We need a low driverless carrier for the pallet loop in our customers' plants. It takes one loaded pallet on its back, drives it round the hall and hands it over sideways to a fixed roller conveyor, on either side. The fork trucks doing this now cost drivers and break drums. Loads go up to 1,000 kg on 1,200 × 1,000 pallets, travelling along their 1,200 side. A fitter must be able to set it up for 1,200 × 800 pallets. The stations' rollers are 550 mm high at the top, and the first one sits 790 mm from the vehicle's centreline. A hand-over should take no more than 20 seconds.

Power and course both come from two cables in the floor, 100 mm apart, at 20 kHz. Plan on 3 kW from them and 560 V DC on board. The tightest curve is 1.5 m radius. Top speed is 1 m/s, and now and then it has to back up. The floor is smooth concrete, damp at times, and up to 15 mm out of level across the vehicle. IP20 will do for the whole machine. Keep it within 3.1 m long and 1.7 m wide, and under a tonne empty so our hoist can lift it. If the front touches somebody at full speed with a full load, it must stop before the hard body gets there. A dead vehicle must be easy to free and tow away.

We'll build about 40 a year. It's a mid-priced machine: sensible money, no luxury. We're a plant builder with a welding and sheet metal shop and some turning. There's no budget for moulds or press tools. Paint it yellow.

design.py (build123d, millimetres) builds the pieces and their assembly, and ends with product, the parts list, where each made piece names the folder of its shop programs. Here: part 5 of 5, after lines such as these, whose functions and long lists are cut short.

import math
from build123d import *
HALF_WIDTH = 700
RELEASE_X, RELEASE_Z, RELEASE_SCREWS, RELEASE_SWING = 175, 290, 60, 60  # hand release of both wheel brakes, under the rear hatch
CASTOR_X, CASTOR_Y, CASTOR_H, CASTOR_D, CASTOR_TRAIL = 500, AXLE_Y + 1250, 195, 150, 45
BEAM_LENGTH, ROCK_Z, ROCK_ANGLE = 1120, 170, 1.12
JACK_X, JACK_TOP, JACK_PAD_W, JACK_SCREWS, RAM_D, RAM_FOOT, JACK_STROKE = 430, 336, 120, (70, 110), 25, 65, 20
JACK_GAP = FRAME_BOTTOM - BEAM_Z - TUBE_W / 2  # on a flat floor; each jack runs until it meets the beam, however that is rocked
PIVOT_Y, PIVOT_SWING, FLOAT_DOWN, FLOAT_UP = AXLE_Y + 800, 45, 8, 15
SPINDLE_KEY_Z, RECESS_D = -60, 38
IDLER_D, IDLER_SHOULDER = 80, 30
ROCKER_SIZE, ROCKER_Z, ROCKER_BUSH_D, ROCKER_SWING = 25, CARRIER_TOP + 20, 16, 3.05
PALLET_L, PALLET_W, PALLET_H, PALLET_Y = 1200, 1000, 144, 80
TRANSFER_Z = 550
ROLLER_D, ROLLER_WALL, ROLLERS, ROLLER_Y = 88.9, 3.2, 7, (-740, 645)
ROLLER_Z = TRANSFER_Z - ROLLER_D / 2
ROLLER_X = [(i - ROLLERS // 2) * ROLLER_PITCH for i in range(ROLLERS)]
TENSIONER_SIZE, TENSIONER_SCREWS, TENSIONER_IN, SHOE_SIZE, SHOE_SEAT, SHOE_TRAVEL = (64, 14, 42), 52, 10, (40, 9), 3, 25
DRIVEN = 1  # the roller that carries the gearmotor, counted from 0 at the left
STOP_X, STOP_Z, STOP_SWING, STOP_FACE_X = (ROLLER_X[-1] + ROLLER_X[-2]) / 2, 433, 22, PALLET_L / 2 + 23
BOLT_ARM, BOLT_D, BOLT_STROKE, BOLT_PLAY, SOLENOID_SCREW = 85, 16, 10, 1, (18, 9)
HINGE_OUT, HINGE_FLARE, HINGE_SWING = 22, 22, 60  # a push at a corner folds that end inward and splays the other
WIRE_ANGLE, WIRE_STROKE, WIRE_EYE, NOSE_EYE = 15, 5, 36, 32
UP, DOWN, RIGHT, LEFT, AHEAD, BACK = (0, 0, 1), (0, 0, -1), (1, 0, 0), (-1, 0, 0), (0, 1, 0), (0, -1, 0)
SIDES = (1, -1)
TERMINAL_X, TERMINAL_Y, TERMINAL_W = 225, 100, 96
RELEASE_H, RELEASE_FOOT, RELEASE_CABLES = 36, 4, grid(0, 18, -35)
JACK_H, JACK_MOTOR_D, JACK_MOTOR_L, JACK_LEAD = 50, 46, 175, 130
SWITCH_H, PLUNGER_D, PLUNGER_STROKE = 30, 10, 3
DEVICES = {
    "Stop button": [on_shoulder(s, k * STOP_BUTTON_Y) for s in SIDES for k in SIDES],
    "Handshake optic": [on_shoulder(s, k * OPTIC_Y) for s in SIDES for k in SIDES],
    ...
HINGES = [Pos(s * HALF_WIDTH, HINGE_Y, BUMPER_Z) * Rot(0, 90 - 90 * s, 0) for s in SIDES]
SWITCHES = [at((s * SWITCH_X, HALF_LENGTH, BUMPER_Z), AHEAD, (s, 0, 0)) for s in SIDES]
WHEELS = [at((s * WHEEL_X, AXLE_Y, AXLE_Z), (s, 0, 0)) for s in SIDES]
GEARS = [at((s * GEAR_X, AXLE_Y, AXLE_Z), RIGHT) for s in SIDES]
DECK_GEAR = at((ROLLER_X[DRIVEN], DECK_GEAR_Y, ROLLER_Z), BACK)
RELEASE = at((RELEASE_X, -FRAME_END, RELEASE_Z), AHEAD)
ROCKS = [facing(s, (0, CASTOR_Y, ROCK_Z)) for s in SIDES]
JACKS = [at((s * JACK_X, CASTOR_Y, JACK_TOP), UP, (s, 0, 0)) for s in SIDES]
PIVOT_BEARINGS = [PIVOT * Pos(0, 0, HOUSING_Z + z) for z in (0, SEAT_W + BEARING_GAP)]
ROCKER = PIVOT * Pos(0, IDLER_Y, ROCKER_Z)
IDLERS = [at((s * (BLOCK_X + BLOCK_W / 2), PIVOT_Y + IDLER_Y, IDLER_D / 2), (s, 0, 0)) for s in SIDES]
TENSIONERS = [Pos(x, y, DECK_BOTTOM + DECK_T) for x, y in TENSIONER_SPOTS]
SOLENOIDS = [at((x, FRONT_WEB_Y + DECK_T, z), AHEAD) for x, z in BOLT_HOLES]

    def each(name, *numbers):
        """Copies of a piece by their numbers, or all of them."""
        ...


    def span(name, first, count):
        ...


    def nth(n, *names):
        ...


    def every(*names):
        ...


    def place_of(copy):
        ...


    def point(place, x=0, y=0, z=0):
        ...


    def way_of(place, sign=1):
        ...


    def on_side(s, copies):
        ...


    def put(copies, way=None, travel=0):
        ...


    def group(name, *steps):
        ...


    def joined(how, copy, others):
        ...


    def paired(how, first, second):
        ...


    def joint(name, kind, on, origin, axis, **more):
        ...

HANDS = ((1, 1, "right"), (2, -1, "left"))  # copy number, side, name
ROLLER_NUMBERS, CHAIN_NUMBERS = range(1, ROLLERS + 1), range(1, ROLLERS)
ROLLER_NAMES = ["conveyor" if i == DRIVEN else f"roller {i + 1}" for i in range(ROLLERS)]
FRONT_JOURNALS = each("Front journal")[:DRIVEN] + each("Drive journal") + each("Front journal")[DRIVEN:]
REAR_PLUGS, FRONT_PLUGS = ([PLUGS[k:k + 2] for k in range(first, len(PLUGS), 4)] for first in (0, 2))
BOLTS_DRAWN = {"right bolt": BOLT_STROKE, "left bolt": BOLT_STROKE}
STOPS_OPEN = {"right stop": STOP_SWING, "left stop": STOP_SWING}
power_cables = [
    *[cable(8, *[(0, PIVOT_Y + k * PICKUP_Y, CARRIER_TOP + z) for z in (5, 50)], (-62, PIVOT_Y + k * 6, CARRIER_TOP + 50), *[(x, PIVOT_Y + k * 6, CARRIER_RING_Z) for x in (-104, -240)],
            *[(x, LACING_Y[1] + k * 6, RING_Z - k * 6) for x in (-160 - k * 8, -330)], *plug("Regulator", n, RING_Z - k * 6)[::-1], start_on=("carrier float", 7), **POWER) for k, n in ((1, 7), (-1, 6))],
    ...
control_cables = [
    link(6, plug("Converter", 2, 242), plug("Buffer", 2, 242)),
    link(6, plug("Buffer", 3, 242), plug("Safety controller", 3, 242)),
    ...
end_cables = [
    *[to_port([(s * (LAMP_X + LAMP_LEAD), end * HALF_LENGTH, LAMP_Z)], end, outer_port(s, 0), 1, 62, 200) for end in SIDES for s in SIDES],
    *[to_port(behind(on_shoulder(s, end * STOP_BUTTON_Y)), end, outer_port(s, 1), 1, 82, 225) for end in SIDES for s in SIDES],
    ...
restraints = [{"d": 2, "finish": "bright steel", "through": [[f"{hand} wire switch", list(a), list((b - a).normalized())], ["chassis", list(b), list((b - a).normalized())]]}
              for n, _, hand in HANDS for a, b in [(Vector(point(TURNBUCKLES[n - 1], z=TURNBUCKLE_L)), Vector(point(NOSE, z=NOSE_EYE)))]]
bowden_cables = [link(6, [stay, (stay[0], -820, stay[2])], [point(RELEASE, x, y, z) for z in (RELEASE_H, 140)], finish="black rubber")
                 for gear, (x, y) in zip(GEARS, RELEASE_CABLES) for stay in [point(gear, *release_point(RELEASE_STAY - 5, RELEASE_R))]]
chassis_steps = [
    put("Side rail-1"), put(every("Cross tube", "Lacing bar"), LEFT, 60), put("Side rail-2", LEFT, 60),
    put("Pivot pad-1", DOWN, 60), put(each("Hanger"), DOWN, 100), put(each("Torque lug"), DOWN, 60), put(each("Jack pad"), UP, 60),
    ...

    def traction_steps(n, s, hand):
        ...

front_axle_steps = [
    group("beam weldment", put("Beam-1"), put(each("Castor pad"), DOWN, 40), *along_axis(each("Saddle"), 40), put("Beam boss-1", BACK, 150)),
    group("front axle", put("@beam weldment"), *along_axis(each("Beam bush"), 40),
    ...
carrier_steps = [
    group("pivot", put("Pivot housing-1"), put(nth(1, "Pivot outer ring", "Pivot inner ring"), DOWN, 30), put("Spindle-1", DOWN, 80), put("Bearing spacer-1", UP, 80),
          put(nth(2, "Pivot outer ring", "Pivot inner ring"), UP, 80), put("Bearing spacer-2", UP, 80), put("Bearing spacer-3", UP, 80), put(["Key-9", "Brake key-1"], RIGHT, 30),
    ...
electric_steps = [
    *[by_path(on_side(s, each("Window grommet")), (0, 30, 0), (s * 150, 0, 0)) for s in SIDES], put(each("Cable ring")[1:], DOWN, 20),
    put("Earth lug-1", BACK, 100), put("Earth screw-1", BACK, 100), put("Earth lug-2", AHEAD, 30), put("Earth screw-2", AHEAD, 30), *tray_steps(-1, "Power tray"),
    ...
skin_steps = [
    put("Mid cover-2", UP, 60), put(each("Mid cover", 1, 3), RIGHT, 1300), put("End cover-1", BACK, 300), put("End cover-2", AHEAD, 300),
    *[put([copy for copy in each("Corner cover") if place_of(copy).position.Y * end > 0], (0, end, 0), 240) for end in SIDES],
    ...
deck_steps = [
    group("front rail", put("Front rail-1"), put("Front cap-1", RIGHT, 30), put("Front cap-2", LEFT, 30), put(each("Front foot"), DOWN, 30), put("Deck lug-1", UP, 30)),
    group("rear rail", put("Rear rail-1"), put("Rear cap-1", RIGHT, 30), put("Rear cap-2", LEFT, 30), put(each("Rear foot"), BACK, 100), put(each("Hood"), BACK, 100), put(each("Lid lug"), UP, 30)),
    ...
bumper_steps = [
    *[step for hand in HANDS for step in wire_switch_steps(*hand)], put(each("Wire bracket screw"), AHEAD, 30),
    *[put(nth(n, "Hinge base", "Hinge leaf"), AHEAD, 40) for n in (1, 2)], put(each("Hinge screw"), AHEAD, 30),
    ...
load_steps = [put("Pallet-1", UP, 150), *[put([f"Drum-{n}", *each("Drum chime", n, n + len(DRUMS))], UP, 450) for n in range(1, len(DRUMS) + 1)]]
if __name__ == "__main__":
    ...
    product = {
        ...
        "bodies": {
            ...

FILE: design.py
            **{f"{hand} jack": [f"Jack ram-{n}"] for n, _, hand in HANDS},
            "brake release": ["Release handle-1"],
            "carrier pivot": every("Spindle", "Pivot inner ring", "Bearing spacer", "Pivot brake rotor", "Brake key") + ["Key-9"] + each("End washer", 8, 9) + each("End screw", 8, 9),
            "carrier float": every("Carrier hub", "Carrier plate", "Hub screw", "Stop post", "Post screw", "Pickup", "Pickup screw", "Track antenna", "Antenna screw", "Grease nipple", "Rocker screw")
            + each("Wide washer")[1:] + ["Cable ring-1"],
            "idler rocker": every("Idler rocker", "Rocker bush", "Idler block", "Block screw", "Idler screw"),
            **{f"{hand} idler": [f"Idler-{n}"] for n, _, hand in HANDS},
            **{name: nth(n, "Roller tube", "Rear journal", "Rear bearing ring", "Front bearing ring", "Grub screw", "Sprocket", "Key", "End washer", "End screw")
               + REAR_PLUGS[n - 1] + FRONT_PLUGS[n - 1] + [FRONT_JOURNALS[n - 1]] + (span("Guide cone", n, 2) + span("Guide screw", n, 2) if n % 2 else [])
               + (["Drive sleeve-1", "Key-8", "Deck gear output-1"] if name == "conveyor" else []) for n, name in zip(ROLLER_NUMBERS, ROLLER_NAMES)},
            "conveyor rotor": ["Deck motor rotor-1"],
            **{f"chain shoe {n}": [f"Tensioner shoe-{n}"] for n in CHAIN_NUMBERS},
            **{f"{hand} stop": on_side(s, every("Stop shaft", "Front stub", "Rear stub", "Stop finger", "Finger pad", "Finger buffer", "Lock lever", "Stop motor shaft", "Stop set screw")) for _, s, hand in HANDS},
            **{f"{hand} bolt": [f"Lock bolt-{n}"] for n, _, hand in HANDS},
            # The bow is clamped to both leaves and flexes between them; it is listed with the right one, and the eye that the wires hold with the chassis
            "right bumper hinge": on_side(1, every("Hinge leaf", "Clamp plate", "Clamp screw")) + each("Bumper strip"),
            "left bumper hinge": on_side(-1, every("Hinge leaf", "Clamp plate", "Clamp screw")),
            **{f"{hand} plunger": [f"Switch plunger-{n}"] for n, _, hand in HANDS},
            **{f"{hand} wire switch": nth(n, "Wire plunger", "Turnbuckle", "Jaw screw") for n, _, hand in HANDS},
            **{f"stop button {n}": [f"Stop button head-{n}"] for n in range(1, 5)},
            "pallet": every("Pallet", "Drum", "Drum chime"),
        },
        "joins": [  # MAG welds; the rear bars are stitch welded, the earth stud is stud welded. Screws in the drives, rollers, stops and carrier are set with threadlocker
            *[j for rail in each("Side rail") for j in joined("weld", rail, every("Cross tube", "Lacing bar", "Rear plate", "Front plate"))],
            *[j for n, s, _ in HANDS for member in ("Side rail", "Sill") for j in joined("weld", f"{member}-{n}", on_side(s, each("Rib")))],
            *[j for sill in each("Sill") for j in joined("weld", sill, every("Rear plate", "Front plate"))],
            *[j for n, s, _ in HANDS for cheek in on_side(s, each("Cheek")) for j in joined("weld", cheek, span("Rib", 3 * n - 2, 2))],
            *paired("weld", each("Rib", 1, 2, 4, 5), each("Cross tube", 1, 2, 1, 2)), *paired("weld", each("Tray bearer"), each("Rib", 2, 3, 5, 6)),
            *paired("weld", each("Cover ledge"), every("Rear plate", "Front plate")), *paired("weld", each("Riser"), each("Deck pad")),
            *paired("weld", every("Riser", "Torque lug", "Pivot pad", "Hanger"), each("Cross tube", 1, 1, 5, 5, 1, 1, 3, 4, 5)),
            *[j for pad in each("Jack pad") for j in joined("weld", pad, each("Cross tube", 4, 5))],
            *joined("weld", "Rear panel-1", every("Upper bar", "Lower bar")), *joined("weld", "Right panel-1", each("Earth stud")),
            *joined("weld", "Beam-1", every("Saddle", "Castor pad")), *joined("weld", "Beam boss-1", each("Saddle")),
            *joined("weld", "Rear rail-1", every("Rear cap", "Rear foot", "Hood", "Lid lug")), *joined("weld", "Front rail-1", every("Front cap", "Front foot", "Deck lug")),
            *paired("weld", each("Tie plate"), each("Tie", 1, 1, 2, 2)), *paired("weld", each("Finger pad"), each("Stop finger")),
            *[j for n, s, _ in HANDS for j in joined("weld", f"Stop shaft-{n}", on_side(s, every("Stop finger", "Lock lever", "Front stub", "Rear stub")))],
            *[j for n in ROLLER_NUMBERS for j in (*joined("weld", f"Rear journal-{n}", REAR_PLUGS[n - 1]), *joined("weld", FRONT_JOURNALS[n - 1], FRONT_PLUGS[n - 1]),
                                                  *joined("weld", f"Roller tube-{n}", (REAR_PLUGS[n - 1][0], FRONT_PLUGS[n - 1][0])))],
            *paired("press", each("Tyre"), each("Wheel hub")), *paired("press", each("Arm bush"), each("Torque arm")), *joined("press", "Beam boss-1", each("Beam bush")),
            *joined("press", "Pivot housing-1", each("Pivot outer ring")), *paired("press", each("Stop bush"), 2 * ["Front rail-1"] + 2 * ["Rear rail-1"]),
            *joined("press", "Idler rocker-1", each("Rocker bush")), *paired("press", each("Contact strip"), each("Strip rail")), *paired("glue", each("Strip cap"), each("Contact strip", 1, 1, 2, 2)),
            *joined("glue", "Front rail-1", each("Reflector")), *joined("snap", "Chain guard-1", each("Grommet")[:2]), *joined("snap", "Board cover-1", each("Grommet")[2:]),
            *paired("rests", each("Drum"), 6 * ["Pallet-1"] + span("Drum", 1, 6)),
        ],
        "joints": [
            *[joint(f"{hand} wheel", "hinge", "chassis", point(WHEELS[n - 1]), LEFT) for n, _, hand in HANDS],
            *[joint(f"{hand} rotor", "hinge", "chassis", point(GEARS[n - 1], TERMINAL_X), AHEAD) for n, _, hand in HANDS],
            joint("beam", "hinge", "chassis", point(ROCKS[0]), AHEAD, range=[-ROCK_ANGLE, ROCK_ANGLE], holds_by="load"),
            *[joint(f"{hand} swivel", "hinge", "beam", (s * CASTOR_X, CASTOR_Y, ROCK_Z), UP) for _, s, hand in HANDS],
            *[joint(f"{hand} castor", "hinge", f"{hand} swivel", point(place_of(f"Castor wheels-{n}")), LEFT) for n, _, hand in HANDS],
            *[joint(f"{hand} jack", "slide", "chassis", point(JACKS[n - 1], z=-JACK_H / 2), DOWN, range=[0, JACK_STROKE]) for n, _, hand in HANDS],
            joint("brake release", "hinge", "chassis", point(RELEASE, z=RELEASE_H + 5), AHEAD, range=[0, RELEASE_SWING], holds_by=every("Release base", "Release handle")),
            joint("carrier pivot", "hinge", "chassis", point(PIVOT_BEARINGS[0]), UP, range=[-PIVOT_SWING, PIVOT_SWING], holds_by=every("Pivot brake", "Pivot brake rotor")),
            joint("carrier float", "slide", "carrier pivot", point(PIVOT_BEARINGS[0], z=SPINDLE_KEY_Z), UP, range=[-FLOAT_DOWN, FLOAT_UP], holds_by="load"),
            joint("idler rocker", "hinge", "carrier float", point(ROCKER), AHEAD, range=[-ROCKER_SWING, ROCKER_SWING], holds_by="load"),
            *[joint(f"{hand} idler", "hinge", "idler rocker", point(IDLERS[n - 1], z=IDLER_SHOULDER / 2), LEFT) for n, _, hand in HANDS],
            *[joint(name, "hinge", "chassis", (x, 0, ROLLER_Z), AHEAD, **({"after": BOLTS_DRAWN | STOPS_OPEN} if name == "conveyor" else {})) for name, x in zip(ROLLER_NAMES, ROLLER_X)],
            joint("conveyor rotor", "hinge", "chassis", point(DECK_GEAR, TERMINAL_X), RIGHT),
            *[joint(f"chain shoe {n}", "slide", "chassis", point(place, z=TENSIONER_SIZE[2] / 2), UP, range=[0, SHOE_TRAVEL]) for n, place in zip(CHAIN_NUMBERS, TENSIONERS)],
            *[joint(f"{hand} stop", "hinge", "chassis", (s * STOP_X, 0, STOP_Z), (0, s, 0), range=[0, STOP_SWING], after={f"{hand} bolt": BOLT_STROKE}) for _, s, hand in HANDS],
            *[joint(f"{hand} bolt", "slide", "chassis", point(SOLENOIDS[n - 1]), AHEAD, range=[0, BOLT_STROKE]) for n, _, hand in HANDS],
            *[joint(f"{hand} bumper hinge", "hinge", "chassis", point(HINGES[n - 1]), (0, 0, -s), range=[-HINGE_SWING, HINGE_SWING], flexes="Bumper strip-1") for n, s, hand in HANDS],
            *[joint(f"{hand} plunger", "slide", "chassis", point(SWITCHES[n - 1], z=HINGE_OUT), (s, 0, 0), range=[0, PLUNGER_STROKE]) for n, s, hand in HANDS],
            *[joint(f"{hand} wire switch", "slide", "chassis", point(place), way_of(place, -1), range=[0, WIRE_STROKE]) for (_, _, hand), place in zip(HANDS, DEVICES["Wire switch"])],
            *[joint(f"stop button {n}", "slide", "chassis", point(place), way_of(place, -1), range=[0, 4]) for n, place in enumerate(DEVICES["Stop button"], 1)],
            joint("pallet", "slide", "chassis", (0, PALLET_Y, TRANSFER_Z), RIGHT, range=[0, PALLET_L / 2 + HALF_WIDTH + 150], loose=True, after=BOLTS_DRAWN | STOPS_OPEN),
        ],
        "stops": [
            *[{"joint": "beam", "at": -s * ROCK_ANGLE, "between": ["Beam-1", f"Side rail-{n}"]} for n, s, _ in HANDS],
            *[{"joint": "carrier pivot", "at": -s * PIVOT_SWING, "between": ["Stop post-1", f"Rubber buffer-{n}"]} for n, s, _ in HANDS],
            {"joint": "carrier float", "at": FLOAT_UP, "between": ["Carrier hub-1", "Spindle-1"]},
            {"joint": "carrier float", "at": -FLOAT_DOWN, "between": ["Carrier hub-1", "End washer-9"]},
            *[{"joint": "idler rocker", "at": s * ROCKER_SWING, "between": ["Idler rocker-1", "Carrier plate-1"]} for s in SIDES],
        ],
        "followers": [
            *[{"joint": f"{hand} plunger", "between": nth(n, "Switch plunger", "Hinge leaf"), "toward": 1} for n, _, hand in HANDS],
            *[{"joint": f"chain shoe {n}", "between": nth(n, "Tensioner shoe", "Chain"), "toward": 1} for n in CHAIN_NUMBERS],
        ],
        "couples": [
            *[{"follows": f"{hand} rotor", "drive": f"{hand} wheel", "ratio": 18, "between": nth(n, "Wheel motor rotor", "Wheel gear output"), "unit": True} for n, _, hand in HANDS],
            {"follows": "conveyor rotor", "drive": "conveyor", "ratio": 32, "between": ["Deck motor rotor-1", "Deck gear output-1"], "unit": True},
            *[{"follows": ROLLER_NAMES[a], "drive": ROLLER_NAMES[b], "between": each("Sprocket", a + 1, b + 1), "belt": f"Chain-{i + 1}"}
              for i in range(ROLLERS - 1) for a, b in [(i, i + 1) if i < DRIVEN else (i + 1, i)]],
        ],
        "drives": [  # rated torque: motor torque x ratio x 0.9
            *[{"joint": f"{hand} wheel", "by": nth(n, "Wheel motor stator", "Wheel motor rotor"), "rated": 83, "peak": 150, "speed": 460, "brake": True} for n, _, hand in HANDS],
            {"joint": "conveyor", "by": ["Deck motor stator-1", "Deck motor rotor-1"], "rated": 108, "peak": 170, "speed": 260, "brake": True},
            *[{"joint": f"{hand} stop", "by": nth(n, "Stop motor", "Stop motor shaft"), "rated": 6, "peak": 12, "speed": 60} for n, _, hand in HANDS],
            *[{"joint": f"{hand} bolt", "by": nth(n, "Lock solenoid", "Lock bolt"), "rated": 10, "peak": 16, "speed": 100} for n, _, hand in HANDS],
            *[{"joint": f"{hand} jack", "by": nth(n, "Jack", "Jack ram"), "rated": 6000, "peak": 7500, "speed": 5, "brake": True} for n, _, hand in HANDS],
        ],
        "rolls": {"along": list(AHEAD), "wheels": [[f"{hand} {kind}", f"{piece}-{n}"] for kind, piece in (("wheel", "Tyre"), ("castor", "Castor wheels"), ("idler", "Idler")) for n, _, hand in HANDS]},
        "tools": [{"on": "Front rail-1", "at": [0, PALLET_Y, TRANSFER_Z], "payload_kg": 1000}],  # the load lies on all seven rollers, between both rails
        "carries": [{"on": each("Roller tube"), "newtons": 9810}],
        # Supply rails and what they feed:
        #   track, 20 kHz: two 1.5 kW pick-ups feed the regulator, each by a looped 2 x 4 mm2 lead.
        #   560 V DC, 5.4 A (11 A peak): regulator, main switch (out and back in one 4 x 2.5 mm2 cable), twin contactor, three inverters
        #     on one DC bus. Inverter 3's chopper feeds the braking resistor, also with the contactor open. The converter is fed behind the
        #     fuses, ahead of the contacts. Braking lifts the bus to the chopper's 760 V (3.8 kW in the resistor), and the inverters trip at 820 V;
        #     switch, contactors, fuses, converter, resistor and cables are rated 1000 V DC, and a diode guards the regulator.
        #   400 V AC: inverter 1 left wheel and 2 right wheel (1.9 A, 3.8 A peak), inverter 3 conveyor (1.5 A, 2.6 A peak). Each screened
        #     4 x 1.5 + 2 x 0.75 mm2 cable also carries earth and the inverter's 24 V brake output (1 A).
        #   24 V DC, 15 A: converter, then the buffer's fused outputs to safety controller, PLC, radio with display, safety relay and output
        #     board (four lamps and the horn, 0.75 A, by the distributors).
        #   24 V DC behind the safety relay, 10 A: both safe-torque-off channels and the brake supply of each inverter, and the stop driver.
        #     That feeds the jacks (4 A each, limited to 5; no other drive runs while they draw back), the carrier's brake (1.7 A) and, by one cable
        #     a side, each stop's motor (1 A, 4 A stalled) and encoder, its bolt (0.6 A) and the bolt's switch.
        #   All five cables to the deck unplug at the corner covers: 400 V by an M23 connector, 24 V by M17 ones, which cannot mate with it.
        #   Earth: the supply floats; each power cable carries an earth core to the regulator, which has its own lug on the chassis.
        #     The right panel carries the main switch, and has a 4 mm2 earth wire from a stud of its own to the chassis.
        #   Inputs: wheel encoders, key switch, reset and pendant go straight to the safety controller; stop buttons, contact strips, bumper and
        #     wire switches, the release lever's switch, rangers, rear sensors, handshake optics and reader reach it by the distributors.
        #; display and aerial go to the radio.
        #   Stop circuit: the safety controller drops the safety relay and both contactor coils. The relay takes the torque off every drive and
        #     opens the brake coils on their DC side, in 0.06 s all told. Laden, from a touch at 1 m/s, the vehicle stops in 360 if the rear wheels grip
        #     (1.9 m/s2), and in 435 if they skid at a friction of 0.4 (1.5 m/s2). The bow gives 810 or more; the stop does not rely on the ranger.
        #   Hand-over: jacks down; the conveyor backs the pallet off the buffers and the stop's motor eases the bolt, which then draws free of load.
        #     The vehicle starts only with the jacks up.
        "cables": power_cables + control_cables + end_cables + restraints + bowden_cables,
        "order": [group("chassis", *chassis_steps), put("@chassis"), *[step for hand in HANDS for step in traction_steps(*hand)],
                  *front_axle_steps, *carrier_steps, *electric_steps, *skin_steps, *deck_steps, *bumper_steps, *load_steps],
        "show": [
            {"move": {"roll": 600}, "seconds": 1.2},
            {"move": {"right jack": JACK_GAP, "left jack": JACK_GAP} | BOLTS_DRAWN, "seconds": 2.2},
            {"move": STOPS_OPEN, "seconds": 0.6},
            {"move": {"conveyor": 540, "pallet": 1.5 * math.pi * ROLLER_D}, "seconds": 2.2},
            {"move": {"conveyor": 0, "pallet": 0}, "seconds": 2.2},
            {"move": {"right stop": 0, "left stop": 0}, "seconds": 0.6},
            {"move": {"right bolt": 0, "left bolt": 0, "right jack": 0, "left jack": 0}, "seconds": 2.2},
            {"move": {"roll": 0}, "seconds": 2},
        ],
        # The chassis is open underneath, and each electric unit in it is sealed or covered
        "spec": {"grams": 859600, "volts": 560, "watts": 3000, "ip": 20},
    }
